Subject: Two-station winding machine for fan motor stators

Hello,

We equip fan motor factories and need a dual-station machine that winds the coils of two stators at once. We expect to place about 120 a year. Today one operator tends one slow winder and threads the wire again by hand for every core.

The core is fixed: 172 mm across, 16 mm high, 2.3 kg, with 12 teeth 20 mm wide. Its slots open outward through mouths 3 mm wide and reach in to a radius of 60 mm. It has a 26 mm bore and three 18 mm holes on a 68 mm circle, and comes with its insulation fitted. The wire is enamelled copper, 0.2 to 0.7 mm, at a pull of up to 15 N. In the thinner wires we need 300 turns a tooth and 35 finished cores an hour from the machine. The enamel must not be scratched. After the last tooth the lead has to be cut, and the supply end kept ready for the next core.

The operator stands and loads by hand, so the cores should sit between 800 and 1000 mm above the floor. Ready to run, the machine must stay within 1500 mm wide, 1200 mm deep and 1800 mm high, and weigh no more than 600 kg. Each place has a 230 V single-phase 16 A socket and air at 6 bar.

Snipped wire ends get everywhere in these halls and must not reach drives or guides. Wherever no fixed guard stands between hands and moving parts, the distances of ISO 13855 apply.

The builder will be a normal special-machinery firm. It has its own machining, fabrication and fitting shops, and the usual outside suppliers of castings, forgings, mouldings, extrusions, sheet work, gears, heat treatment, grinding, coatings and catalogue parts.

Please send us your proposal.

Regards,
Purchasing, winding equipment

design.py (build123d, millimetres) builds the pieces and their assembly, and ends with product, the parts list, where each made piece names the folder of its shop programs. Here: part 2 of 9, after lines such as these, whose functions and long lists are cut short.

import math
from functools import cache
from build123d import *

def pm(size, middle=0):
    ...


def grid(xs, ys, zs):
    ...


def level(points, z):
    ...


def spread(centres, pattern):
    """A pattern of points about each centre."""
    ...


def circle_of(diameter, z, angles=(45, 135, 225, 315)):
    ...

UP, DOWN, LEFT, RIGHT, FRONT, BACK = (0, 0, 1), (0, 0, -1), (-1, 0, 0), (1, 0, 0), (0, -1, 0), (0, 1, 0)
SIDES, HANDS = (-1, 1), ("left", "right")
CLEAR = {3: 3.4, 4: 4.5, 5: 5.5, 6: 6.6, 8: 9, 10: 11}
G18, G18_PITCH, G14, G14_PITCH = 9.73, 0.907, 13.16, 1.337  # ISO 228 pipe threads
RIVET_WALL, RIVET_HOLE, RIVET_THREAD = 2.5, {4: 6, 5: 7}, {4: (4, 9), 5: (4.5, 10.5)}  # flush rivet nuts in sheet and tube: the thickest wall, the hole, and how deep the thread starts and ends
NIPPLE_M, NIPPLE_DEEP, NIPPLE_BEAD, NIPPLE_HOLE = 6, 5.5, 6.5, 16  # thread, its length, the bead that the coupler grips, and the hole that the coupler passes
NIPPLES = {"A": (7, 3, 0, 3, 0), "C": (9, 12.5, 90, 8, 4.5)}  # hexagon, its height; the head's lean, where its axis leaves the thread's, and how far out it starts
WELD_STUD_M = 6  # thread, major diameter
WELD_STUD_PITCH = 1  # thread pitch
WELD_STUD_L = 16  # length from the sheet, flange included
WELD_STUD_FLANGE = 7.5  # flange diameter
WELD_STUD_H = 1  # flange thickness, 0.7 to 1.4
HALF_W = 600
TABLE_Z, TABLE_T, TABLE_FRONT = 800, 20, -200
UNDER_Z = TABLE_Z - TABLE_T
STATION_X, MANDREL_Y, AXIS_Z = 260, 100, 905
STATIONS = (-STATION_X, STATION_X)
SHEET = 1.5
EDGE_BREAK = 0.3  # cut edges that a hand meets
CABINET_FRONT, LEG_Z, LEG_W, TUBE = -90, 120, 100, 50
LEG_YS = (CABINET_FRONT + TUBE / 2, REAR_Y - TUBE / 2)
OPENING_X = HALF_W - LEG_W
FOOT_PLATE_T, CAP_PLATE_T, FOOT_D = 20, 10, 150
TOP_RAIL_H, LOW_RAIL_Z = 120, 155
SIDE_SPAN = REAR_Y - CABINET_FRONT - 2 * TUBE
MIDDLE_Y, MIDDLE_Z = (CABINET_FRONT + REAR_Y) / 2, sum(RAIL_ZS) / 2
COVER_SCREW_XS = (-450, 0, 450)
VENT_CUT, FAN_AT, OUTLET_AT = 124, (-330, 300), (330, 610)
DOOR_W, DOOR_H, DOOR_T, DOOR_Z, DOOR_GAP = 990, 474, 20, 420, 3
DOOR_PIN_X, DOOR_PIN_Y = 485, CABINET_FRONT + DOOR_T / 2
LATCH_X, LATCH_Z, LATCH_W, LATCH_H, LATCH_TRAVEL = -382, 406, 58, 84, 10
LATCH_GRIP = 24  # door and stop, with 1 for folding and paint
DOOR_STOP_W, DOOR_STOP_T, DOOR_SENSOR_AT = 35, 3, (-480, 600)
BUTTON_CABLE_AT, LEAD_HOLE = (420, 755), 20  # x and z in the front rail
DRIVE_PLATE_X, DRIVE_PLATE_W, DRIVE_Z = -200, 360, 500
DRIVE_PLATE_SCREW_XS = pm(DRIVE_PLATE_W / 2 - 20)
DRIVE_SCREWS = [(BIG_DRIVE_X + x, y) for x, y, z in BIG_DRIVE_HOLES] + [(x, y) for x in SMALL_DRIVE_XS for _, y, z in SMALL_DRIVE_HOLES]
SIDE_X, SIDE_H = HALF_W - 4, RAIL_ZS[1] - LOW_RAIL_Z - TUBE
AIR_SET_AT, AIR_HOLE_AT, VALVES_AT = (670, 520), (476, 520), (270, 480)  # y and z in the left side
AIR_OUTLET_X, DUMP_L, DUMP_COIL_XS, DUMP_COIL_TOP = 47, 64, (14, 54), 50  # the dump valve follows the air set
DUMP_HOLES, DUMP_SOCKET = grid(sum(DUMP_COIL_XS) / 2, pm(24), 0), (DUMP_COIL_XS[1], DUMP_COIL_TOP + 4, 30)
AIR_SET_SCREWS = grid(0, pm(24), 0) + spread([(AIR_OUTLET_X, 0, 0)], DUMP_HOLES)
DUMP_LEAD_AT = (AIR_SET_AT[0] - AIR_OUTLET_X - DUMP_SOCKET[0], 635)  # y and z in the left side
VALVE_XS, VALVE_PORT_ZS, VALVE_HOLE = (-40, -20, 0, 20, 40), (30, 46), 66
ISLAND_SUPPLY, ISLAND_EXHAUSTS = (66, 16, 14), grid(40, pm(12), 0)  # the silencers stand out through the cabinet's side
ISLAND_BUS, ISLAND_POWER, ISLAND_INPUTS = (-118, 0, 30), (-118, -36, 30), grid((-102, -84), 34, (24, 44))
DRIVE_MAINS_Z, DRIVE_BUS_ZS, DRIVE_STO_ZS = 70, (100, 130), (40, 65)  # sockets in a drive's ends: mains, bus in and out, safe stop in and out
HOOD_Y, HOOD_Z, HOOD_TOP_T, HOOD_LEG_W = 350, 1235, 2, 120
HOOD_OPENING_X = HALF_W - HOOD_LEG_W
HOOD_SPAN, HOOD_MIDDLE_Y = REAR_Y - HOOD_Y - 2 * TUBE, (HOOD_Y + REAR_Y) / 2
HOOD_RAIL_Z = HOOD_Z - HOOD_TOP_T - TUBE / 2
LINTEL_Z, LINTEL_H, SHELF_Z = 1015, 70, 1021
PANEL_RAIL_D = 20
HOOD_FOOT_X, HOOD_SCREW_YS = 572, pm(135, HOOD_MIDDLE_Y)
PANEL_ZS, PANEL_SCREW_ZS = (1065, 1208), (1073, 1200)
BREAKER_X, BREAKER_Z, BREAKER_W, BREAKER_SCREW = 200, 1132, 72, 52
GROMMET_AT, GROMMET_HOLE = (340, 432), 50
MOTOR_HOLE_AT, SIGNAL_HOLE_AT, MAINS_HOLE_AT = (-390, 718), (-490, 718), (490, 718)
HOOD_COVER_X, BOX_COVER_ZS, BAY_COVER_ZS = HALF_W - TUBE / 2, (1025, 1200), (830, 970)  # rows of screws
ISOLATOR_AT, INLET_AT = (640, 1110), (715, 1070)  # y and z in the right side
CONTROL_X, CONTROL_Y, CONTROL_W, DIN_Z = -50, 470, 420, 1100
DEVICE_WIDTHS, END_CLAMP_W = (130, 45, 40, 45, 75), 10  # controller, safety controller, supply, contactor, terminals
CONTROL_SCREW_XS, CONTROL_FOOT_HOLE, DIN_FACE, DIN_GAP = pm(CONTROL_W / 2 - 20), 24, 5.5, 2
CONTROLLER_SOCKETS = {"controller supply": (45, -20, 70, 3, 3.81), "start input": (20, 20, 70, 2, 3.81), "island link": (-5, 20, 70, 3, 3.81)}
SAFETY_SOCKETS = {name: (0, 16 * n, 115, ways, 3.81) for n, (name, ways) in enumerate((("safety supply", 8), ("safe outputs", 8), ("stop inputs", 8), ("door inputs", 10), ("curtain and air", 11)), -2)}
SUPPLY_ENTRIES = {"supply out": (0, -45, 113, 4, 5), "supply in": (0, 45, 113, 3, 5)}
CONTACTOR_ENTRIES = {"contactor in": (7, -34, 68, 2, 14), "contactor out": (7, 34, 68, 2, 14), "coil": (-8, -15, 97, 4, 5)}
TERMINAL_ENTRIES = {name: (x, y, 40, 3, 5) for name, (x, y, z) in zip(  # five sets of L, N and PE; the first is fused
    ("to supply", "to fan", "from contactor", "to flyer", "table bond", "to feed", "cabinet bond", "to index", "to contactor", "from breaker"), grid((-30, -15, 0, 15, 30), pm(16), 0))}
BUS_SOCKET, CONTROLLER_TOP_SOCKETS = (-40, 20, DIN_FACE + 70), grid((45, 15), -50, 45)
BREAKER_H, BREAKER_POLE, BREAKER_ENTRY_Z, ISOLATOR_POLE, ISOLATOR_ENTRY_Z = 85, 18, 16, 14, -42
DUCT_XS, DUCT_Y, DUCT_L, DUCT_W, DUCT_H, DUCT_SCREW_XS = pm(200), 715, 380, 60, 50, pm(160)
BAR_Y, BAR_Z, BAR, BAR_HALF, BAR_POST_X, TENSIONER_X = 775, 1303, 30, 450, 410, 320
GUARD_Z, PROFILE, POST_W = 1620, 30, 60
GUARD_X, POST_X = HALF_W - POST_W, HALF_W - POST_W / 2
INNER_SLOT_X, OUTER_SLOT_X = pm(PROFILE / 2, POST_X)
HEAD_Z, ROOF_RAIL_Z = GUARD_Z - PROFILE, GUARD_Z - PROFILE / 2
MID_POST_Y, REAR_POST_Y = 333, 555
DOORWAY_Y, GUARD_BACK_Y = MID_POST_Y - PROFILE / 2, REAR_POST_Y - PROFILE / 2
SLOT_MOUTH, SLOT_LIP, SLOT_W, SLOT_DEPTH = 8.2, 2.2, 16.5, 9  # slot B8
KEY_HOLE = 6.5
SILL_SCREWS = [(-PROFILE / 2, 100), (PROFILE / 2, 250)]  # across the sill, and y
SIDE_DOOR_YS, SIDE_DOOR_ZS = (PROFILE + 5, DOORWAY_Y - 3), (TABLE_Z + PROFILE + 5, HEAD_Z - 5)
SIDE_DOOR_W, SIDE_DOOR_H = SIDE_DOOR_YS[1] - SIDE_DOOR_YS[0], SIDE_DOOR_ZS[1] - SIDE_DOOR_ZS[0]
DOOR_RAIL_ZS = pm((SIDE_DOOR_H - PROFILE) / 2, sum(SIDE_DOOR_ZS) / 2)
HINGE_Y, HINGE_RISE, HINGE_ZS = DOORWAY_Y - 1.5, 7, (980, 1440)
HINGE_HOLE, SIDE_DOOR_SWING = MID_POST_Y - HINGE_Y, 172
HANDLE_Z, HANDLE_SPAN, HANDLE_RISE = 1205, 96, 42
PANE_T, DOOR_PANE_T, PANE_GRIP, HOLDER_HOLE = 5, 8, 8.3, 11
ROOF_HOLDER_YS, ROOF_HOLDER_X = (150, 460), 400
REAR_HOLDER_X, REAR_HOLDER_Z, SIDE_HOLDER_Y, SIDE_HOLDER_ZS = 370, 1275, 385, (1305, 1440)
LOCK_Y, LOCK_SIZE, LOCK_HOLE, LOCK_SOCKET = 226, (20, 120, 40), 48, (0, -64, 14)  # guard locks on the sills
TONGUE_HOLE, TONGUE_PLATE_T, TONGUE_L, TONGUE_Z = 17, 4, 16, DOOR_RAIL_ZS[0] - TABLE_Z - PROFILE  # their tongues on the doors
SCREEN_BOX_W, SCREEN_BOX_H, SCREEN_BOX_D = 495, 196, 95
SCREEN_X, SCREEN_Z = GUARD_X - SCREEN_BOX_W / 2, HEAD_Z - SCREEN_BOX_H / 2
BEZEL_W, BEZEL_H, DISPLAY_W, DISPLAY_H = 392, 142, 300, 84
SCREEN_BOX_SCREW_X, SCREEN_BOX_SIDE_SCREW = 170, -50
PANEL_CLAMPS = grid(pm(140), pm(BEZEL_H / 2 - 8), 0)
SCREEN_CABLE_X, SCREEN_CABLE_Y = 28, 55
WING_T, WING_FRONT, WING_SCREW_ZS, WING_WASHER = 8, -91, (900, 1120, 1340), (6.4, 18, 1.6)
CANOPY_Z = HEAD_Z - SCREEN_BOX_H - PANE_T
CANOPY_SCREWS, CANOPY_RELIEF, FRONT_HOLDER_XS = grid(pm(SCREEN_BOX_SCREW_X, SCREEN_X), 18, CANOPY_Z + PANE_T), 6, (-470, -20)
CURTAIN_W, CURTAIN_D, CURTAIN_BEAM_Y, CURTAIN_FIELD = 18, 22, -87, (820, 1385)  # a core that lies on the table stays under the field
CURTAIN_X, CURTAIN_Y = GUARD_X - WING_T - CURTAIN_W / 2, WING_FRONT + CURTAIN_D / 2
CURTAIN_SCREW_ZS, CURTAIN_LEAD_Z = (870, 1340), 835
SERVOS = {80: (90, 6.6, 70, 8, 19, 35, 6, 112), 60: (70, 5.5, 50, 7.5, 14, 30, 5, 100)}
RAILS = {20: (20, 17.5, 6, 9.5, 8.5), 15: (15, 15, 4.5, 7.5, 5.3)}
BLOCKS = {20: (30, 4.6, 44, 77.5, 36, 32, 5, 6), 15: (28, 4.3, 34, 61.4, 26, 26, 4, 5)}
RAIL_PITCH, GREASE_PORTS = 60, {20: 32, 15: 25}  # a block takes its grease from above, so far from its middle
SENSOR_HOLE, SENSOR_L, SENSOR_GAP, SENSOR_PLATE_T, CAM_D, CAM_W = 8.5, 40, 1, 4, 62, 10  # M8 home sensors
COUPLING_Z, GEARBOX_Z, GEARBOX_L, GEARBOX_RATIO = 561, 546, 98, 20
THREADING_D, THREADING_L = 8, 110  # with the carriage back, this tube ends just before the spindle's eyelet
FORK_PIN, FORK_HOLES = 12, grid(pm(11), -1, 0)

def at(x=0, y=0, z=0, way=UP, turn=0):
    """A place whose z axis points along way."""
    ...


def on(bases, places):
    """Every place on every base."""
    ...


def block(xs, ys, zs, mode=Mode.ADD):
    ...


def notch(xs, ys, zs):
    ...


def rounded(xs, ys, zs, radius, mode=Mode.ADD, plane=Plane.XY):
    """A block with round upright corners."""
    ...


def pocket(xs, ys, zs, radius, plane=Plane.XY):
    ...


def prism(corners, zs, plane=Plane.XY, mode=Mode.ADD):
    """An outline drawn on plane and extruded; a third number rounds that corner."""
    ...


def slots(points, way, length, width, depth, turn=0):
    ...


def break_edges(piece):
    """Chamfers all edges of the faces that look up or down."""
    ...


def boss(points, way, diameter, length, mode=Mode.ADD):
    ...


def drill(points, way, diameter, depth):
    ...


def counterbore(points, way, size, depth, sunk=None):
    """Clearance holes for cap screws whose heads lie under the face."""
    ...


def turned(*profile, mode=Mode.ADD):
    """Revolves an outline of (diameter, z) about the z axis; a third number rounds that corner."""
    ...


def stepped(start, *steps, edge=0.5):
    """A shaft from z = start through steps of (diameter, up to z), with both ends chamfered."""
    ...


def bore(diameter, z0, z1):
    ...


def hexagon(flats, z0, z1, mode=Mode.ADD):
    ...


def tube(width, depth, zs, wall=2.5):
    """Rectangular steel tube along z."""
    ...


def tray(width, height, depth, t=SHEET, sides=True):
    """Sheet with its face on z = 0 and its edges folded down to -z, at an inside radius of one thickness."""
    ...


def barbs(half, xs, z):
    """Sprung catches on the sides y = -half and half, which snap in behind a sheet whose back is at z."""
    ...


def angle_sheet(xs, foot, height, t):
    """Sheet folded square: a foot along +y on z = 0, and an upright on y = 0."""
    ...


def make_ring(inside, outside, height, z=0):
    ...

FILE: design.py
def make_grease_nipple(form):
    flats, height, lean, z, foot = NIPPLES[form]
    head = Plane(Pos(0, 0, z) * Rot(0, lean, 0))
    with BuildPart() as nipple:
        turned((NIPPLE_M - 1.2, -NIPPLE_DEEP), (NIPPLE_M, 0.6 - NIPPLE_DEEP), (NIPPLE_M, 0))
        with BuildSketch():
            RegularPolygon(flats / 2, 6, major_radius=False, rotation=30)  # a flat faces +x
        extrude(amount=height)
        with BuildSketch(Plane(head.origin, head.x_dir, FRONT)):
            Polygon((0, 0), (3, 0), (3, foot), (2.45, foot + 1.4), (2.45, foot + 2.8), (NIPPLE_BEAD / 2, foot + 3.8), (NIPPLE_BEAD / 2, foot + 4.9), (1.6, foot + 7.5), (0, foot + 7.5), align=None)
        revolve(axis=Axis(head.origin, head.z_dir))
        with Locations(head.offset(foot + 7.5)):
            Cylinder(1, 1, mode=Mode.SUBTRACT)
            with Locations((0, 0, -0.9)):
                Sphere(0.9)  # the ball that closes it
        bore(2.5, -NIPPLE_DEEP, z)
    return nipple.part


def make_rivet_nut(size):
    hole, (start, length) = RIVET_HOLE[size], RIVET_THREAD[size]
    with BuildPart() as nut:  # as set in the thickest wall; its knurl and its small sunk head are left off
        turned((hole - 1, -length), (hole, 0.5 - length), (hole, -start), (hole + 3, -start, 0.5), (hole + 3, -RIVET_WALL, 0.5), (hole, -RIVET_WALL), (hole, 0))
        bore(size + 0.8, -start, 0)
        bore(size, -length, 0)
    return nut.part


def make_weld_stud():
    up = (Align.CENTER, Align.CENTER, Align.MIN)
    with BuildPart() as stud:
        Cylinder(WELD_STUD_FLANGE / 2, WELD_STUD_H, align=up)
        chamfer(stud.edges().group_by(Axis.Z)[-1], 0.25 * WELD_STUD_H)
        Cylinder(WELD_STUD_M / 2 - 0.33 * WELD_STUD_PITCH, 2, align=up)  # plain neck, where the rolled thread runs out
        with Locations((0, 0, 2)):
            Cylinder(WELD_STUD_M / 2, WELD_STUD_L - 2, align=up)  # the thread, at its major diameter
        chamfer(stud.edges().group_by(Axis.Z)[-1], 0.6 * WELD_STUD_PITCH)
    return stud.part


@cache
def make_home_sensor():
    """M8 x 1 barrel whose face looks along z."""
    with BuildPart() as sensor:
        stepped(-SENSOR_L, (6, 5 - SENSOR_L), (8, 0))
    return sensor.part


def sensor_nuts(sensor, reach, grip):
    """The two nuts on a bracket that lies reach behind the sensor's face."""
    return on(sensor, [at(z=-reach), at(z=-reach - grip, way=DOWN)])


def make_tube(width, depth, length, wall=2.5):
    """Welded shut at both ends; its vent lies on the +y side."""
    with BuildPart() as piece:
        tube(width, depth, (0, length), wall)
        drill([(0, depth / 2, 0.4 * length)], FRONT, 3.5, wall)
    return piece.part


def make_plain_sheet(width, height, thickness):
    with BuildPart() as sheet:
        block(pm(width / 2), pm(height / 2), (0, thickness))
    return sheet.part


# ---------------------------------------------------------------- cabinet

def make_foot_plate():
    with BuildPart() as plate:
        rounded(pm(LEG_W / 2), pm(TUBE / 2), (0, FOOT_PLATE_T), 4)
        bore(20, 0, FOOT_PLATE_T)
    return plate.part


def make_cap_plate():
    with BuildPart() as plate:
        rounded(pm(LEG_W / 2), pm(TUBE / 2), (0, CAP_PLATE_T), 4)
        bore(10, 0, CAP_PLATE_T)
    return plate.part


def make_leg():
    return make_tube(LEG_W, TUBE, UNDER_Z - CAP_PLATE_T - LEG_Z - FOOT_PLATE_T)


def make_door_rail(height, side):
    """A front rail, with the hole for the door's pin in the wall on that side."""
    with BuildPart() as rail:
        tube(TUBE, height, pm(OPENING_X))
        drill([(DOOR_PIN_Y - LEG_YS[0], side * height / 2, DOOR_PIN_X)], (0, -side, 0), 6.2, 4)
    return rail.part


def make_front_top_rail():
    with BuildPart() as rail:
        add(make_door_rail(TOP_RAIL_H, -1))
        drill([(-TUBE / 2, BUTTON_CABLE_AT[1] - UNDER_Z + TOP_RAIL_H / 2, BUTTON_CABLE_AT[0])], RIGHT, LEAD_HOLE, TUBE)
    return rail.part


def make_front_bottom_rail():
    return make_door_rail(TUBE, 1)


def make_rear_rail():
    with BuildPart() as rail:
        tube(TUBE, TUBE, pm(OPENING_X))
        drill(grid(TUBE / 2, 0, COVER_SCREW_XS), LEFT, RIVET_HOLE[5], 4)
    return rail.part


def make_side_rail():
    return make_tube(TUBE, TUBE, SIDE_SPAN)


def make_cross_rail():
    with BuildPart() as rail:
        tube(TUBE, TUBE, pm(HALF_W - TUBE))
        drill(grid(-TUBE / 2, 0, [DRIVE_PLATE_X + x for x in DRIVE_PLATE_SCREW_XS]), RIGHT, RIVET_HOLE[5], 4)
    return rail.part


def make_cabinet_floor():
    lap = 20
    with BuildPart() as floor:
        block(pm(HALF_W - TUBE + lap), pm(SIDE_SPAN / 2 - 1), (0, SHEET))
        block(pm(OPENING_X - 1), pm(SIDE_SPAN / 2 + lap), (0, SHEET))
    return floor.part


def make_cabinet_left_side():
    screws = [(AIR_SET_AT[0] - x, AIR_SET_AT[1] + y, 0) for x, y, z in AIR_SET_SCREWS] + grid(pm(VALVE_HOLE, VALVES_AT[0]), VALVES_AT[1], 0)
    with BuildPart() as side:
        block(pm(SIDE_SPAN / 2), pm(SIDE_H / 2), (0, SHEET))
        drill([(y - MIDDLE_Y, z - MIDDLE_Z, 0) for y, z, _ in screws], UP, CLEAR[5], SHEET)
        drill([(y - MIDDLE_Y, z - MIDDLE_Z, 0) for y, z in (AIR_HOLE_AT, DUMP_LEAD_AT)], UP, 20, SHEET)
        drill(spread([(VALVES_AT[0] - MIDDLE_Y, VALVES_AT[1] - MIDDLE_Z, 0)], ISLAND_EXHAUSTS), UP, 15, SHEET)
    return side.part


def make_cabinet_right_side():
    return make_plain_sheet(SIDE_SPAN, SIDE_H, SHEET)


def make_door_stop():
    """Its edge x = 0 is welded to the leg."""
    with BuildPart() as stop:
        block((0, DOOR_STOP_W), pm(DOOR_H / 2 - 20), (0, DOOR_STOP_T))
        drill([(DOOR_SENSOR_AT[0] + OPENING_X, DOOR_Z - DOOR_SENSOR_AT[1], 0)], UP, 12.5, DOOR_STOP_T)
    return stop.part


def make_door_sensor():
    """M12 x 1 barrel whose face looks along z."""
    with BuildPart() as sensor:
        stepped(-55, (10, -48), (12, 0))
    return sensor.part


def make_air_set():
    """Filter-regulator and mist separator, as the cylinders run without oil; the wall is z = 0 and the pipe runs along x."""
    with BuildPart() as unit:
        block(pm(7), pm(32), (0, 2))
        block(pm(7), pm(14), (2, 44))
        for x in pm(27):
            rounded(pm(20, x), pm(20), (10, 50), 4)
        boss(grid(pm(27), -20, 30), FRONT, 34, 68)  # bowls
        boss([(-27, 20, 30)], BACK, 30, 48)  # regulator's knob
        boss([(-27, 0, 50)], UP, 38, 23)  # gauge
        drill([(-47, 0, 30)], RIGHT, G14, 13)
        drill([(47, 0, 30)], LEFT, G14, 13)
        drill([(-47, 0, 30)], RIGHT, 8, 94)  # the air's way
        drill(grid(0, pm(24), 0), UP, CLEAR[5], 2)
    return unit.part


def make_dump_valve():
    """Two spring-vented valves in series, with soft start and pressure switch. The wall is z = 0, and its nipple enters the air set at x = 0."""
    middle = sum(DUMP_COIL_XS) / 2
    with BuildPart() as valve:
        block(pm(7, middle), pm(32), (0, 2))
        block(pm(7, middle), pm(14), (2, 10))
        rounded((4, DUMP_L), pm(18), (10, 50), 4)
        boss([(0, 0, 30)], RIGHT, 19, 4)
        boss([(0, 0, 30)], LEFT, G14, 10)
        for x in DUMP_COIL_XS:
            block(pm(10, x), (14, DUMP_COIL_TOP), (15, 45))
        boss([DUMP_SOCKET], FRONT, 10, 4)
        boss([(DUMP_COIL_XS[0], -14, 30)], FRONT, 18, 44)  # silencer
        boss([(middle, 0, 50)], UP, 24, 20)  # pressure switch
        drill([(DUMP_L, 0, 30)], LEFT, G14, 13)
        drill([(DUMP_L, 0, 30)], LEFT, 8, DUMP_L + 10)  # the air's way
        drill(DUMP_HOLES, UP, CLEAR[5], 2)
    return valve.part


def make_slide_valve():
    """G1/4 male below, G1/4 port above; the sleeve shuts off the supply and vents the machine."""
    with BuildPart() as valve:
        stepped(-10, (G14, 0), (17, 14), (27, 40), (17, 58))
        hexagon(19, 0, 6)
        hexagon(22, 48, 58)
        bore(8, -10, 58)
        bore(G14, 45, 58)
    return valve.part


def make_supply_fitting():
    with BuildPart() as fitting:
        stepped(-8, (G14, 0), (14, 15), (12, 18))
        hexagon(17, 0, 7)
        bore(6, -8, 18)
        bore(8, 2, 18)
    return fitting.part


def make_valve_island():
    """Five valves on a base whose back is z = 0; their outlets face +y, the supply +x, and the exhausts -z. The bus node with its four inputs stands at -x."""
    with BuildPart() as island:
        block(pm(VALVE_HOLE + 8), pm(25), (0, 6))
        block(pm(56), pm(30), (0, 22))
        for x in VALVE_XS:
            block(pm(9, x), (-65, 30), (22, 54))
        boss(grid(VALVE_XS, 30, VALVE_PORT_ZS), BACK, 12, 10)
        boss([ISLAND_SUPPLY], LEFT, 14, 10)
        boss(ISLAND_EXHAUSTS, DOWN, 13, 20)  # silencers
        block((-112, -74), (-65, 30), (0, 54))
        block((-74, -56), pm(30), (0, 22))
        boss(ISLAND_INPUTS, FRONT, 10, 4)
        boss([ISLAND_BUS, ISLAND_POWER], RIGHT, 14, 6)
        drill(grid(pm(VALVE_HOLE), 0, 0), UP, 5, 9)
    return island.part


def make_cabinet_cover():
    with BuildPart() as cover:
        rounded(pm(OPENING_X + 20), pm(MIDDLE_Z - LOW_RAIL_Z + 15), (0, SHEET), 3)
        break_edges(cover)
        drill(grid(COVER_SCREW_XS, pm(MIDDLE_Z - LOW_RAIL_Z), 0), UP, CLEAR[5], SHEET)
        for x, z in (FAN_AT, OUTLET_AT):
            notch(pm(VENT_CUT / 2, x), pm(VENT_CUT / 2, z - MIDDLE_Z), (0, SHEET))
    return cover.part


def make_filter_grille(depth):
    with BuildPart() as grille:
        rounded(pm(74), pm(74), (0, 16), 6)
        block(pm(VENT_CUT / 2), pm(VENT_CUT / 2), (-depth, 0))
        barbs(VENT_CUT / 2, pm(20), -SHEET)
        bore(115, -depth, -8)
        with Locations((0, 0, 16)), GridLocations(1, 15, 1, 8):
            Box(120, 8, 16, mode=Mode.SUBTRACT)
    return grille.part


def make_levelling_foot():
    with BuildPart() as foot:
        turned((FOOT_D, 0), (FOOT_D, 6), (FOOT_D - 16, 13), (52, 24), (40, 30), (20, 30), (20, 168), (17, 170))
        hexagon(30, 30, 44)
    return foot.part


def make_cabinet_door():
    with BuildPart() as door:
        tray(DOOR_W, DOOR_H, DOOR_T)
        pocket(pm(LATCH_W / 2 - 4, LATCH_X), pm(LATCH_H / 2 - 4, LATCH_Z - DOOR_Z), (-SHEET, 0), 2)
        drill([(DOOR_PIN_X, -DOOR_H / 2, -DOOR_T / 2)], BACK, CLEAR[6], DOOR_H)
    return door.part


def make_hinge_block():
    with BuildPart() as piece:
        block((-18, 7), (-7, 8), (0, 15))
        bore(8, 0, 15)
    return piece.part


def make_door_pin():
    with BuildPart() as pin:
        stepped(-26, (6, -14), (8, -2.5), (6.2, 0), (12, 5))
        notch(pm(6), pm(1), (2.5, 5))
    return pin.part


def make_latch_case():
    with BuildPart() as case:
        rounded(pm(LATCH_W / 2), pm(LATCH_H / 2), (0, 3), 3)
        chamfer(case.edges().group_by(Axis.Z)[-1], 1.5)
        rounded(pm(LATCH_W / 2 - 4), pm(LATCH_H / 2 - 4), (0.2 - LATCH_GRIP, 0), 2)
        barbs(LATCH_H / 2 - 4, pm(15), -SHEET)
        notch(pm(22), (-28, 26), (-3, 3))
        notch(pm(10), pm(8.1), (-LATCH_GRIP, 0))
    return case.part


def make_latch_slider():
    with BuildPart() as slider:
        rounded((-21.5, 11.5), (-16, 24), (-2.9, 3), 3)
        notch((-16, 6), (-10, 18), (0, 3))
        block((-10, 0), pm(8), (-LATCH_GRIP, -2.9))
    return slider.part


def make_latch_bolt():
    with BuildPart() as bolt:
        rounded((-90, 8), pm(12), (-LATCH_GRIP - 3, -LATCH_GRIP), 4)
    return bolt.part


def make_drive_plate():
    with BuildPart() as plate:
        rounded(pm(DRIVE_PLATE_W / 2), pm(MIDDLE_Z - LOW_RAIL_Z + 15), (0, 2.5), 3)
        drill(grid(DRIVE_PLATE_SCREW_XS, pm(MIDDLE_Z - LOW_RAIL_Z), 0), UP, CLEAR[5], 2.5)
        drill([(x, y + DRIVE_Z - MIDDLE_Z, 0) for x, y in DRIVE_SCREWS], UP, RIVET_HOLE[4], 2.5)
    return plate.part


def make_servo_drive(width, depth, holes):
    with BuildPart() as drive:
        block(pm(width / 2), pm(84), (0, 4))
        block(pm(width / 2), pm(72), (4, depth - 10))
        for ys in ((-62, -22), (-14, 14), (22, 46)):  # sockets for motor, home sensor and encoder
            block(pm(8), ys, (depth - 10, depth))
        notch(pm(8), pm(8, -72), pm(8, DRIVE_MAINS_Z))
        for z in DRIVE_BUS_ZS:
            notch(pm(7), pm(2, 72), pm(7, z))
        for z in DRIVE_STO_ZS:
            notch(pm(10.2), pm(2, 72), pm(5.7, z))
        drill(holes, UP, 5, 4)
    return drive.part


# ---------------------------------------------------------------- hood and controls

def make_panel_rail(height, hole_y):
    with BuildPart() as rail:
        tube(PANEL_RAIL_D, height, pm(HOOD_OPENING_X))
        drill(grid(-PANEL_RAIL_D / 2, hole_y, COVER_SCREW_XS), RIGHT, RIVET_HOLE[5], 4)
    return rail.part


def make_hood_lintel():
    return make_panel_rail(LINTEL_H, PANEL_SCREW_ZS[0] - LINTEL_Z - LINTEL_H / 2)


def make_hood_front_rail():
    return make_panel_rail(TUBE, PANEL_SCREW_ZS[1] - HOOD_RAIL_Z)


def make_hood_rear_leg():
    with BuildPart() as leg:
        tube(TUBE, TUBE, (0, HOOD_Z - HOOD_TOP_T - TABLE_Z))
        drill(grid(0, TUBE / 2, [z - TABLE_Z for z in BOX_COVER_ZS + BAY_COVER_ZS]), FRONT, RIVET_HOLE[5], 4)
    return leg.part


def make_hood_rear_rail():
    return make_tube(TUBE, TUBE, 2 * (HALF_W - TUBE))


def make_hood_front_leg():
    return make_tube(HOOD_LEG_W, TUBE, HOOD_Z - HOOD_TOP_T - TABLE_Z)


def make_hood_foot():
    with BuildPart() as foot:
        block(pm(20), pm(HOOD_SPAN / 2), (0, 6))
        drill(grid(0, [y - HOOD_MIDDLE_Y for y in HOOD_SCREW_YS], 0), UP, CLEAR[8], 6)
    return foot.part


def make_hood_side(holes):
    """holes: (y, z, diameter) as they lie in the machine."""
    with BuildPart() as side:
        block(pm(HOOD_SPAN / 2), (0, HOOD_Z - HOOD_TOP_T - 6 - TABLE_Z), (0, SHEET))
        for y, z, diameter in holes:
            drill([(y - HOOD_MIDDLE_Y, z - TABLE_Z, 0)], UP, diameter, SHEET)
    return side.part


def make_hood_left_side():
    return make_hood_side([])


def make_hood_right_side():
    return make_hood_side([(*ISOLATOR_AT, 22.5), (*INLET_AT, 20.5)])


def make_hood_tie():
    """Flat bar under the top's edge, which carries the guard's rear post."""
    with BuildPart() as tie:
        block(pm(POST_W / 2), pm(HOOD_SPAN / 2), (0, 6))
        drill(grid(pm(PROFILE / 2), REAR_POST_Y - HOOD_MIDDLE_Y, 0), UP, CLEAR[8], 6)
    return tie.part


def make_hood_top():
    with BuildPart() as top:
        rounded(pm(HALF_W), pm(HOOD_SPAN / 2 + TUBE), (0, HOOD_TOP_T), 4)
        chamfer(top.edges().group_by(Axis.Z)[-1], EDGE_BREAK)
        drill(grid(pm(INNER_SLOT_X) + pm(OUTER_SLOT_X), REAR_POST_Y - HOOD_MIDDLE_Y, 0), UP, CLEAR[8], HOOD_TOP_T)
        drill([(GROMMET_AT[0], GROMMET_AT[1] - HOOD_MIDDLE_Y, 0)], UP, GROMMET_HOLE, HOOD_TOP_T)
    return top.part


def make_hood_shelf():
    screws = grid([CONTROL_X + x for x in CONTROL_SCREW_XS], CONTROL_Y + CONTROL_FOOT_HOLE, 0) + grid([duct + x for duct in DUCT_XS for x in DUCT_SCREW_XS], DUCT_Y, 0)
    with BuildPart() as shelf:
        block(pm(SIDE_X - SHEET), pm(HOOD_SPAN / 2), (-2, 0))
        block(pm(HOOD_OPENING_X - 1), (HOOD_Y + PANEL_RAIL_D - HOOD_MIDDLE_Y, 0), (-2, 0))
        drill([(x, y - HOOD_MIDDLE_Y, 0) for x, y in (SIGNAL_HOLE_AT, MAINS_HOLE_AT)], DOWN, GROMMET_HOLE, 2)
        drill([(x, y - HOOD_MIDDLE_Y, z) for x, y, z in screws], DOWN, RIVET_HOLE[4], 2)
    return shelf.part


def make_grommet(hole, panel, opening):
    with BuildPart() as grommet:
        stepped(-panel - 2, (hole + 6, -panel), (hole, 0), (hole + 10, 3), edge=1)
        bore(opening, -panel - 2, 3)
    return grommet.part


def make_breaker_panel():
    with BuildPart() as panel:
        rounded(pm(HOOD_OPENING_X + 15), [z - BREAKER_Z for z in PANEL_ZS], (0, SHEET), 3)
        drill(grid(COVER_SCREW_XS, [z - BREAKER_Z for z in PANEL_SCREW_ZS], 0), UP, CLEAR[5], SHEET)
        notch(pm(BREAKER_W / 2 + 1, BREAKER_X), pm(23.5), (0, SHEET))
        drill(grid(pm(BREAKER_SCREW, BREAKER_X), 0, 0), UP, CLEAR[4], SHEET)
    return panel.part


def make_breaker_bracket():
    """Top-hat strip behind the panel; its floor carries the breaker's rail."""
    inner, outer, end, depth = 38, 40, BREAKER_SCREW + 8, 52
    with BuildPart() as bracket:
        half = [(inner, -depth, 2), (inner, 0, 4), (end, 0), (end, -2), (outer, -2, 2), (outer, -depth - 2, 4)]
        prism(half + [(-c[0], *c[1:]) for c in half[::-1]], pm(20), Plane.XZ)
        drill(grid(pm(BREAKER_SCREW), 0, 0) + grid(pm(22), 0, -depth), DOWN, RIVET_HOLE[4], 2)
    return bracket.part


def make_din_rail(length, hole_xs):
    """EN 60715, 35 x 7.5."""
    with BuildPart() as rail:
        half = [(13.5, 0), (13.5, 6.5), (17.5, 6.5), (17.5, 7.5), (12.5, 7.5), (12.5, 1)]
        prism(half + [(-y, z) for y, z in half[::-1]], pm(length / 2), Plane.YZ)
        drill(grid(hole_xs, 0, 0), UP, CLEAR[4], 1)
    return rail.part


def din_case(width, height, shoulder, nose, depth, lips=16):
    """A case that clips on a 35 rail, from whose face shoulder and depth are measured."""
    block(pm(width / 2), pm(height / 2), (0, DIN_FACE + shoulder))
    block(pm(width / 2), pm(nose / 2), (0, DIN_FACE + depth))
    notch(pm(width / 2), pm(lips), (0, DIN_FACE))
    notch(pm(width / 2), pm(17.6), (DIN_FACE - 1.2, DIN_FACE))


def make_end_clamp():
    with BuildPart() as clamp:
        din_case(END_CLAMP_W, 50, 20, 30, 28)
        bore(4, 0, DIN_FACE + 28)
    return clamp.part


def wire_entries(entries):
    for x, y, depth, ways, pitch in entries.values():
        drill(grid([x + (n - (ways - 1) / 2) * pitch for n in range(ways)], y, DIN_FACE + depth), DOWN, 3.5, 8)


def sockets(entries):
    for x, y, depth, ways, pitch in entries.values():
        notch(pm(ways * pitch / 2 + 0.6, x), pm(5.7, y), pm(6, DIN_FACE + depth))


def make_controller():
    with BuildPart() as controller:
        din_case(DEVICE_WIDTHS[0], 100, 55, 64, 70)
        sockets(CONTROLLER_SOCKETS)
        notch(*[pm(half, middle) for half, middle in zip((7, 7, 2), BUS_SOCKET)])
        for x, y, z in CONTROLLER_TOP_SOCKETS:
            notch(pm(8.2, x), pm(2, y), pm(5.7, z))
    return controller.part


def make_safety_controller():
    with BuildPart() as controller:
        din_case(DEVICE_WIDTHS[1], 100, 95, 80, 115)
        sockets(SAFETY_SOCKETS)
    return controller.part


def make_power_supply():
    with BuildPart() as supply:
        din_case(DEVICE_WIDTHS[2], 125, 100, 110, 113)
        wire_entries(SUPPLY_ENTRIES)
    return supply.part


def make_contactor():
    with BuildPart() as contactor:
        din_case(DEVICE_WIDTHS[3], 85, 68, 51, 97)
        wire_entries(CONTACTOR_ENTRIES)
    return contactor.part


def make_terminal_row():
    with BuildPart() as row:
        din_case(DEVICE_WIDTHS[4], 50, 30, 42, 40)
        wire_entries(TERMINAL_ENTRIES)
        notch(pm(DEVICE_WIDTHS[4] / 2), pm(4), pm(3, DIN_FACE + 40))  # shaft of the plug-in bridges
    return row.part


def make_duct(gaps):
    """Along x; the wall toward -y faces the devices."""
    with BuildPart() as duct:
        block(pm(DUCT_L / 2), pm(DUCT_W / 2), (0, DUCT_H))
        notch(pm(DUCT_L / 2), pm(DUCT_W / 2 - 1.5), (1.5, DUCT_H))
        for y in pm(DUCT_W / 2):  # grooves for the lid
            notch(pm(DUCT_L / 2), pm(0.6, y), (DUCT_H - 6, DUCT_H - 3))
        with Locations((0, 0, DUCT_H)), GridLocations(20, 1, DUCT_L // 20 - 1, 1):
            Box(8, DUCT_W, 2 * (DUCT_H - 8), mode=Mode.SUBTRACT)
        for xs in gaps:
            notch(xs, (-DUCT_W / 2, 0), (8, DUCT_H))
        drill(grid(DUCT_SCREW_XS, 0, 0), UP, CLEAR[4], 1.5)
    return duct.part


def make_duct_lid():
    with BuildPart() as lid:
        half = [(DUCT_W / 2 + y, z) for y, z in ((0, 0), (0, -3), (-0.5, -3), (0, -6), (1.2, -6), (1.2, 1.5))]
        prism(half + [(-y, z) for y, z in half[::-1]], pm(DUCT_L / 2), Plane.YZ)
    return lid.part


def make_breaker():
    with BuildPart() as breaker:
        din_case(BREAKER_W, BREAKER_H, 44, 45, 60, 16.9)
        for side in SIDES:
            drill(grid(pm(BREAKER_POLE / 2), side * BREAKER_H / 2, BREAKER_ENTRY_Z), (0, -side, 0), 7, 10)
        notch(pm(0.4), pm(23), pm(1, DIN_FACE + 60))
    return breaker.part


def make_breaker_toggle():
    with BuildPart() as toggle:
        prism([(-30, -16), (30, -16), (30, 4), (9, 4), (9, -7), (-9, -7), (-9, 4), (-30, 4)], (DIN_FACE + 60, DIN_FACE + 69))
    return toggle.part


def make_box_cover():
    with BuildPart() as cover:
        half = (BOX_COVER_ZS[1] - BOX_COVER_ZS[0]) / 2
        rounded(pm(HOOD_COVER_X + 15), pm(half + 25), (0, SHEET), 3)
        slots(grid((-300, -200, 200, 300), (-45, -30, -15, 0, 15, 30), 0), UP, 80, 4, SHEET)
        break_edges(cover)
        drill(grid(pm(HOOD_COVER_X), pm(half), 0), UP, CLEAR[5], SHEET)
    return cover.part


def make_bay_cover():
    """Its origin lies at the height of the spindles."""
    low, high = [z - AXIS_Z for z in BAY_COVER_ZS]
    with BuildPart() as cover:
        rounded(pm(HOOD_COVER_X + 15), (low - 25, high + 25), (0, SHEET), 3)
        break_edges(cover)
        drill(grid(pm(HOOD_COVER_X), (low, high), 0), UP, CLEAR[5], SHEET)
        drill(grid(STATIONS, 0, 0), UP, THREADING_D, SHEET)
        drill([(x + u, v, 0) for x in STATIONS for u, v, w in FORK_HOLES], UP, CLEAR[4], SHEET)
    return cover.part


def make_threading_tube():
    """It leads the threading needle from the entry roller into the spindle, with the bay cover on."""
    return make_ring(THREADING_D - 2, THREADING_D, THREADING_L)


def make_eyelet(diameter, length):
    with BuildPart() as eyelet:
        stepped(-length, (diameter - 0.05, 0), (diameter + 4, 2.5), edge=0.3)
        turned((4, -length), (3, 0), (3, 1), (5.5, 2.5), mode=Mode.SUBTRACT)
    return eyelet.part


def make_isolator_handle():
    with BuildPart() as handle:
        rounded(pm(32), pm(32), (0, 6), 5)
        stepped(-SHEET - 10, (22, 6), (46, 16))
        rounded(pm(6), pm(26), (16, 32), 4)
    return handle.part


def make_isolator_body():
    with BuildPart() as body:
        rounded(pm(24), pm(24), (-60, -SHEET), 4)
        bore(22, -SHEET - 10, 0)
        for side in SIDES:
            drill(grid(side * 24, pm(ISOLATOR_POLE / 2), ISOLATOR_ENTRY_Z), (-side, 0, 0), 5, 9)
    return body.part


def make_gland():
    with BuildPart() as gland:
        turned((20, -9), (20, 14), (22, 20), (16, 25))
        hexagon(24, 0, 5)
        hexagon(24, 9, 19)
        bore(10, -9, 25)
    return gland.part


def make_control_plate():
    with BuildPart() as plate:
        angle_sheet(pm(CONTROL_W / 2), 32, 150, 2.5)
        drill(grid(CONTROL_SCREW_XS, CONTROL_FOOT_HOLE, 0), UP, CLEAR[4], 2.5)
        drill(grid(CONTROL_SCREW_XS, 0, DIN_Z - SHELF_Z), BACK, RIVET_HOLE[4], 2.5)
    return plate.part


def make_tensioner_bar():
    with BuildPart() as bar:
        tube(BAR, BAR, pm(BAR_HALF), 2)
        break_edges(bar)
        counterbore(grid(0, -BAR / 2, pm(TENSIONER_X)), BACK, 8, BAR)  # the head passes the lower wall
    return bar.part


def make_tensioner_post():
    return make_tube(BAR, BAR, BAR_Z - BAR / 2 - HOOD_Z, 2)

def make_tensioner():
    """Case with felt clamp, brake wheel, setting knob and sprung arm; the wire is threaded on the +y side."""
    arm = Vector(0, 3, 4).normalized()
    with BuildPart() as unit:
        boss([(0, 0, 0)], UP, 24, 16)
        rounded(pm(36), (14, 108), pm(16), 8, plane=Plane.XZ)
        boss([(6, 16, 58)], BACK, 50, 12)
        boss([(6, 28, 58)], BACK, 20, 14)
        boss(grid(-24, 16, (28, 90)), BACK, 18, 14)
        boss([(20, 16, 96)], BACK, 16, 14)
        with Locations(Plane((20, 24, 96), z_dir=arm)):
            Cylinder(1.5, 70, align=(Align.CENTER, Align.CENTER, Align.MIN))
        boss([tuple(Vector(17, 24, 96) + arm * 74)], RIGHT, 16, 6)
        bore(8, 0, 14)
    return unit.part


# ---------------------------------------------------------------- guard

@cache
def profile_section(width):
    """30 x 30 with four slots, or 60 x 30 with one slot in its -y face and two in its +y face."""
    half = [(SLOT_MOUTH / 2, 0), (SLOT_MOUTH / 2, -SLOT_LIP), (SLOT_W / 2, -SLOT_LIP), (SLOT_W / 2, -4.2), (3.45, -SLOT_DEPTH)]
    cores = (0,) if width == PROFILE else pm(PROFILE / 2)
    with BuildSketch() as section:
        RectangleRounded(width, PROFILE, 2)
        with Locations(*[at(x, PROFILE / 2) for x in cores], at(0, -PROFILE / 2, turn=180), at(width / 2, turn=-90), at(-width / 2, turn=90)):
            Polygon(*[(-x, y) for x, y in half], *half[::-1], align=None, mode=Mode.SUBTRACT)
        with Locations(*[(x, 0) for x in cores]):
            Circle(3.4, mode=Mode.SUBTRACT)
        if width > PROFILE:
            with Locations((0, 4.5)):
                RectangleRounded(9.5, 17, 1, mode=Mode.SUBTRACT)
            with Locations((-16, -10), (16, -10)):
                RectangleRounded(10, 6, 1, mode=Mode.SUBTRACT)
    return section.sketch


def profile_screw_holes(points, way, size, depth):
    """The head passes the slot's lips and bears on its floor."""
    counterbore(points, way, size, depth, SLOT_DEPTH)


def make_profile(width, length):
    with BuildPart() as bar:
        extrude(profile_section(width), length)
    return bar.part


def make_roof_side_rail():
    return make_profile(POST_W, GUARD_BACK_Y - PROFILE)


def make_middle_post():
    return make_profile(POST_W, HEAD_Z - TABLE_Z)


def make_tapped_profile(length):
    with BuildPart() as bar:
        extrude(profile_section(PROFILE), length)
        bore(8, 0, 24)
        bore(8, length - 24, length)
    return bar.part


def make_side_door_rail():
    return make_tapped_profile(SIDE_DOOR_W - 2 * PROFILE)


def make_roof_cross_rail():
    return make_tapped_profile(2 * GUARD_X)


def make_guard_post(length, side, tapped=False):
    """The head of the roof rail's screw slides down the inner slot and bears on its lips; the key reaches it through the post."""
    with BuildPart() as post:
        extrude(profile_section(POST_W), length)
        drill([(side * POST_W / 2, 0, length - PROFILE / 2)], (-side, 0, 0), KEY_HOLE, POST_W)
        if tapped:
            drill(grid(pm(PROFILE / 2), 0, 0), UP, 8, 24)
    return post.part


def make_front_post():
    return make_guard_post(GUARD_Z - TABLE_Z, -1)


def make_left_rear_post():
    return make_guard_post(GUARD_Z - HOOD_Z, 1, True)


def make_right_rear_post():
    return make_guard_post(GUARD_Z - HOOD_Z, -1, True)


def make_guard_sill():
    with BuildPart() as sill:
        extrude(profile_section(POST_W), DOORWAY_Y - PROFILE)
        profile_screw_holes([(x, PROFILE / 2, DOORWAY_Y - y) for x, y in SILL_SCREWS], FRONT, 8, PROFILE)
    return sill.part


def make_door_stile(handle_side=0):
    """handle_side: the side of the machine whose handle it carries, or 0 for the hinge stile."""
    with BuildPart() as stile:
        extrude(profile_section(PROFILE), SIDE_DOOR_H)
        profile_screw_holes(grid(0, -PROFILE / 2, [z - SIDE_DOOR_ZS[0] for z in DOOR_RAIL_ZS]), BACK, 8, PROFILE)
        if handle_side:
            profile_screw_holes(grid(-handle_side * PROFILE / 2, 0, pm(HANDLE_SPAN / 2, HANDLE_Z - SIDE_DOOR_ZS[0])), (handle_side, 0, 0), 6, PROFILE)
    return stile.part


def make_slot_strip(width, length):
    with BuildPart() as strip:
        block(pm(width / 2), (-1, 0), (0, length))
        for side in SIDES:  # barbed legs
            prism([(side * (SLOT_MOUTH / 2 + x), y) for x, y in ((-0.8, 0), (0, 0), (0, SLOT_LIP), (0.4, SLOT_LIP), (-0.2, 4.5), (-0.8, 4.5))], (0, length))
    return strip.part


def make_post_cap():
    with BuildPart() as cap:
        rounded(pm(POST_W / 2), pm(PROFILE / 2), (0, 4), 2)
        chamfer(cap.edges().group_by(Axis.Z)[-1], 1)
        boss(grid(pm(PROFILE / 2), 0, 0), DOWN, 6.88, 8)
    return cap.part


def make_corner_bracket():
    with BuildPart() as bracket:
        prism([(0, 0), (28, 0), (28, 4), (4, 28), (0, 28)], pm(10), Plane.YZ)
        notch(pm(7.5), (4, 28), (4, 28))
        drill([(0, 18, 0)], UP, CLEAR[6], 4)
        drill([(0, 0, 18)], BACK, CLEAR[6], 4)
    return bracket.part


@cache
def make_slot_nut():
    """Hammer nut; the profile's face is z = 0, and its slot runs along y."""
    with BuildPart() as nut:
        turned((10, -7), (16, -4.2), (16, -SLOT_LIP), (7.8, -SLOT_LIP), (7.8, -1))
        block(pm(8), pm(4), (-7, 0), Mode.INTERSECT)
        bore(6, -7, 0)
    return nut.part


@cache
def make_pane_holder():
    """Its foot locks in a slot along x; the pane lies on its +y face."""
    with BuildPart() as holder:
        rounded(pm(12.5), (0, 20), pm(10), 3, plane=Plane.XZ)
        boss([(0, 0, 0)], DOWN, SLOT_MOUTH - 0.1, SLOT_LIP)
        block(pm(3.5), pm(7), (-4.2, -SLOT_LIP))
        drill([(0, 10, HOLDER_HOLE)], FRONT, 5, 20)
    return holder.part


def make_pane(us, vs, holes):
    """A pane for the opening us by vs, with 1 of play all round and its origin in the middle."""
    u0, v0 = sum(us) / 2, sum(vs) / 2
    with BuildPart() as pane:
        rounded(pm(us[1] - u0 - 1), pm(vs[1] - v0 - 1), (0, PANE_T), 2)
        drill([(u - u0, v - v0, 0) for u, v in holes], UP, 6, PANE_T)
    return pane.part


def make_roof_pane():
    holes = grid(pm(GUARD_X - HOLDER_HOLE), ROOF_HOLDER_YS, 0) + grid(pm(ROOF_HOLDER_X), (PROFILE + HOLDER_HOLE, GUARD_BACK_Y - HOLDER_HOLE), 0)
    return make_pane(pm(GUARD_X), (PROFILE, GUARD_BACK_Y), [p[:2] for p in holes])


def make_rear_pane():
    holes = [(x, HEAD_Z - HOLDER_HOLE) for x in pm(REAR_HOLDER_X)] + [(x, REAR_HOLDER_Z) for x in pm(GUARD_X - HOLDER_HOLE)]
    return make_pane(pm(GUARD_X), (HOOD_Z, HEAD_Z), holes)


def make_side_pane():
    holes = [(SIDE_HOLDER_Y, HEAD_Z - HOLDER_HOLE)] + [(GUARD_BACK_Y - HOLDER_HOLE, z) for z in SIDE_HOLDER_ZS]
    return make_pane((DOORWAY_Y + PROFILE, GUARD_BACK_Y), (HOOD_Z, HEAD_Z), holes)


def make_door_pane():
    return make_plain_sheet(SIDE_DOOR_W - 2 * (PROFILE - PANE_GRIP), SIDE_DOOR_H - 2 * (PROFILE - PANE_GRIP), DOOR_PANE_T)


def make_hinge_leaf(fixed):
    """The pin is the z axis; the leaves lie on x = -HINGE_RISE, the fixed one toward +y."""
    side = 1 if fixed else -1
    with BuildPart() as leaf:
        block((-HINGE_RISE, 4 - HINGE_RISE), (side * 7, side * 29), pm(24))
        for low, high in ((-24, -12), (12, 24)) if fixed else ((-11.9, 11.9),):
            boss([(0, 0, low)], UP, 12, high - low)
            block((-HINGE_RISE, 4 - HINGE_RISE), (0, side * 7), (low, high))
        boss([(0, 0, -12)], UP, 6 if fixed else 6.1, 24, Mode.ADD if fixed else Mode.SUBTRACT)
        drill(grid(-HINGE_RISE, side * HINGE_HOLE, pm(14)), RIGHT, CLEAR[6], 4)
    return leaf.part


def make_bow_handle():
    with BuildPart() as handle:
        with BuildLine(Plane.YZ) as path:
            ThreePointArc((-HANDLE_SPAN / 2, 12), (0, HANDLE_RISE - 5), (HANDLE_SPAN / 2, 12))
        with BuildSketch(Plane(path.line @ 0, z_dir=path.line % 0)):
            Circle(5)
        sweep(path=path.line)
        boss(grid(0, pm(HANDLE_SPAN / 2), 0), UP, 13, 17)
        drill(grid(0, pm(HANDLE_SPAN / 2), 0), UP, 6, 11)
    return handle.part


def make_guard_lock():
    """The tongue enters from either side; a sprung bolt holds it until the solenoid draws that back."""
    width, length, height = LOCK_SIZE
    with BuildPart() as lock:
        rounded(pm(width / 2), pm(length / 2), (0, height), 2)
        counterbore(grid(0, pm(LOCK_HOLE), height), DOWN, 6, height, height - 4)
        notch(pm(width / 2), pm(TONGUE_HOLE + 8), pm(6, TONGUE_Z))
        boss([LOCK_SOCKET], BACK, 8, 4)
    return lock.part


def make_lock_tongue():
    """Its plate lies on the door at z = 0, and shuts against the lock."""
    gap = POST_X - INNER_SLOT_X - LOCK_SIZE[0] / 2
    with BuildPart() as tongue:
        rounded(pm(10), pm(TONGUE_HOLE + 10), (0, gap), 2)
        counterbore(grid(0, pm(TONGUE_HOLE), gap), DOWN, 6, gap, gap - TONGUE_PLATE_T)
        prism([(-8, gap), (8, gap), (8, gap + TONGUE_L, 4), (-8, gap + TONGUE_L, 4)], pm(2), Plane.YZ)
        drill([(-2, 0, gap + TONGUE_L / 2)], RIGHT, 8, 4)
    return tongue.part


def curtain_holes(side):
    """Two in the bar's back, for the wing, and one in its top, for the canopy."""
    return [(grid(side * CURTAIN_W / 2, 0, [z - TABLE_Z for z in CURTAIN_SCREW_ZS]), (-side, 0, 0)), ([(0, 0, CANOPY_Z - TABLE_Z)], DOWN)]


def curtain_entry(kind, side):
    return bought(f"slim light curtain {kind}, 14 mm resolution, field {CURTAIN_FIELD[1] - CURTAIN_FIELD[0]} high, type 4, 10 ms, 24 V, 5 m lead", "aluminium", "black plastic", 320,
                  threads=[hole for points, way in curtain_holes(side) for hole in thread(points, way, 5, 12)])


def make_curtain_bar(side):
    """Sender or receiver, standing on the table inside the wing on that side; its lead leaves toward +y."""
    with BuildPart() as bar:
        rounded(pm(CURTAIN_W / 2), pm(CURTAIN_D / 2), (0, CANOPY_Z - TABLE_Z), 1)
        notch(pm(0.5, -side * CURTAIN_W / 2), pm(2.5, CURTAIN_BEAM_Y - CURTAIN_Y), [z - TABLE_Z for z in CURTAIN_FIELD])
        for points, way in curtain_holes(side):
            drill(points, way, 5, 12)
    return bar.part


def make_curtain_wing():
    """It lies on a front post's inner face; x runs rearward and y up from the table."""
    with BuildPart() as wing:
        rounded((WING_FRONT, PROFILE), (0, CANOPY_Z - TABLE_Z), (0, WING_T), 2)
        drill(grid(PROFILE / 2, [z - TABLE_Z for z in WING_SCREW_ZS], 0), UP, CLEAR[6], WING_T)
        drill(grid(CURTAIN_Y, [z - TABLE_Z for z in CURTAIN_SCREW_ZS], 0), UP, 6, WING_T)
    return wing.part


def make_front_pane():
    """The canopy over the light curtain, z = 0 under it. Beside the screen box it is bent up, and closes the front as far as the roof rail."""
    half, edge, top = GUARD_X - 1, GUARD_X - SCREEN_BOX_W - 1, HEAD_Z - CANOPY_Z
    with BuildPart() as pane:
        prism([(WING_FRONT, 0), (PANE_T, 0, 2 * PANE_T), (PANE_T, top - 1), (0, top - 1), (0, PANE_T, PANE_T), (WING_FRONT, PANE_T)], (-half, edge), Plane.YZ)
        block((edge, half), (WING_FRONT, PROFILE), (0, PANE_T))
        slots([(edge + CANOPY_RELIEF / 2, PROFILE / 2, 0)], UP, PROFILE + 4 * PANE_T, CANOPY_RELIEF, PANE_T, 90)
        drill(level(CANOPY_SCREWS, 0) + grid(pm(CURTAIN_X), CURTAIN_Y, 0), UP, 6, PANE_T)
        drill(grid(FRONT_HOLDER_XS, 0, top - HOLDER_HOLE), BACK, 6, PANE_T)
    return pane.part


def make_screen_box():
    with BuildPart() as box:
        tray(SCREEN_BOX_W, SCREEN_BOX_H, SCREEN_BOX_D)
        notch(pm(BEZEL_W / 2 - 8), pm(BEZEL_H / 2 - 8), (-SHEET, 0))
        drill(grid(pm(SCREEN_BOX_SCREW_X), SCREEN_BOX_H / 2, -PROFILE / 2), FRONT, CLEAR[6], SHEET)
        drill([(SCREEN_BOX_W / 2, SCREEN_BOX_SIDE_SCREW, -PROFILE / 2)], LEFT, CLEAR[6], SHEET)
        drill(grid(pm(SCREEN_BOX_SCREW_X), SCREEN_BOX_H / 2, 11 - SCREEN_BOX_D), FRONT, CLEAR[4], SCREEN_BOX_H)
        drill([(SCREEN_CABLE_X, -SCREEN_BOX_H / 2, -SCREEN_CABLE_Y)], BACK, 26, SHEET)
        drill([(x - SCREEN_X, -SCREEN_BOX_H / 2, -y) for x, y, z in CANOPY_SCREWS], BACK, RIVET_HOLE[5], SHEET)
    return box.part


def make_screen_box_cover():
    with BuildPart() as cover:
        tray(SCREEN_BOX_W + 2, SCREEN_BOX_H - 2 * SHEET, 18, sides=False)
        drill(grid(pm(SCREEN_BOX_SCREW_X), SCREEN_BOX_H / 2, -11), FRONT, RIVET_HOLE[4], SCREEN_BOX_H)
    return cover.part


def make_touch_panel():
    with BuildPart() as panel:
        rounded(pm(BEZEL_W / 2), pm(BEZEL_H / 2), (0, 6), 6)
        chamfer(panel.edges().group_by(Axis.Z)[-1], 2)
        block(pm(BEZEL_W / 2 - 8), pm(BEZEL_H / 2 - 8), (-32, 0))
        notch(pm(DISPLAY_W / 2), pm(DISPLAY_H / 2), (4, 6))
        for x, y, z in PANEL_CLAMPS:
            notch(pm(5, x), pm(3, y), (-20, -16))
    return panel.part


def make_panel_clamp():
    """It hooks into the touch panel's side at y = 0, and its screw bears on the back of the box's face."""
    with BuildPart() as clamp:
        block(pm(7), (0, 9), (-22, -10))
        block(pm(5), (-3, 0), (-20, -16))
        boss([(0, 4.5, -SHEET)], DOWN, 4, 26)
    return clamp.part


# ---------------------------------------------------------------- bought drive parts

def make_servo(square):
    circle, hole, spigot, flange, shaft, reach, key, length = SERVOS[square]
    with BuildPart() as motor:
        block(pm(square / 2), pm(square / 2), (20 - length, 0))
        chamfer(motor.edges().filter_by(Axis.Z), 4)
        block(pm(square / 2 - 2), pm(square / 2 - 2), (-length, 20 - length))  # encoder cover
        drill(circle_of(circle, -flange), DOWN, 2 * hole, length)
        drill(circle_of(circle, 0), DOWN, hole, flange)
        boss([(0, 0, 0)], UP, spigot, 3)
        for z in (28 - length, 50 - length):  # sockets for encoder and power
            block(pm(0.15 * square), pm(0.15 * square, square / 2), pm(7, z))
        bore(shaft + 0.2, -0.8 * length, 3)
    return motor.part


def make_servo_shaft(square):
    circle, hole, spigot, flange, shaft, reach, key, length = SERVOS[square]
    with BuildPart() as rotor:
        stepped(-0.75 * length, (shaft, reach))
        block(pm(key / 2), (0, shaft / 2 + 0.4 * key), (10, reach - 4))
    return rotor.part


def make_gearbox():
    with BuildPart() as case:
        block(pm(30), pm(30), (-6, 0))
        block(pm(30), pm(30), (-GEARBOX_L, 18 - GEARBOX_L))
        chamfer(case.edges().filter_by(Axis.Z), 3)
        stepped(-GEARBOX_L, (59, 0), (50, 7))
        drill(circle_of(70, 0), DOWN, CLEAR[5], 6)
        drill(circle_of(70, -GEARBOX_L), UP, 5, 10)
        bore(50, -GEARBOX_L, 7 - GEARBOX_L)
        bore(25.8, -GEARBOX_L, -20)
        bore(16.2, -20, 7)
    return case.part


def make_gearbox_shaft():
    with BuildPart() as shaft:
        stepped(-20, (16, 37))
        bore(8.2, -20, -11.8)
        block(pm(2.5), (0, 10), (12, 34))
    return shaft.part


def make_gearbox_hub():
    with BuildPart() as hub:
        stepped(8 - GEARBOX_L, (25.4, -21), (8, -12))
        bore(14, -GEARBOX_L, 31 - GEARBOX_L)
        notch(pm(2.5), (0, 9.3), (-GEARBOX_L, 31 - GEARBOX_L))
    return hub.part


def make_bellows_coupling(diameter, length, hub, keyed_bore, plain_bore):
    wave = (length - 2 * hub) / 9
    with BuildPart() as coupling:
        stepped(0, (diameter, hub), *[(diameter - (2 if n % 2 else 8), hub + wave * (n + 1)) for n in range(9)], (diameter, length))
        bore(diameter - 10, hub, length - hub)
        bore(keyed_bore, 0, hub)
        notch(pm(2.5), (0, keyed_bore / 2 + 2.3), (0, hub))
        bore(plain_bore, length - hub, length)
    return coupling.part


def rail_holes(length):
    count = int((length - 14) // RAIL_PITCH) + 1
    return [(n - (count - 1) / 2) * RAIL_PITCH for n in range(count)]


def rail_section(size, length, play=0, mode=Mode.ADD):
    width, height = RAILS[size][:2]
    w, waist = width / 2 + play, 0.365 * width + play
    half = [(w, -play), (w, 0.45 * height), (waist, 0.58 * height), (waist, 0.68 * height), (w, 0.8 * height), (w, height + play)]
    prism(half + [(-x, z) for x, z in half[::-1]], pm(length / 2), Plane.XZ, mode)


def make_rail(size, length):
    width, height, hole, head, sunk = RAILS[size]
    with BuildPart() as rail:
        rail_section(size, length)
        with Locations(*grid(0, rail_holes(length), height)):
            CounterBoreHole(hole / 2, head / 2, sunk)
    return rail.part


def block_holes(size, z):
    return grid(pm(BLOCKS[size][5] / 2), pm(BLOCKS[size][4] / 2), z)


def make_rail_block(size):
    height, gap, width, length, along, across, screw, deep = BLOCKS[size]
    with BuildPart() as runner:
        block(pm(width / 2), pm(0.325 * length), (gap, height))
        block(pm(width / 2 - 0.5), pm(length / 2), (gap, height - 1))  # end caps and wipers
        boss([(0, GREASE_PORTS[size], height)], DOWN, 8, 1)  # sealed grease port
        drill([(0, GREASE_PORTS[size], height)], DOWN, 2, 5)
        rail_section(size, length, 0.05, Mode.SUBTRACT)
        drill(block_holes(size, height), DOWN, screw, deep)
    return runner.part
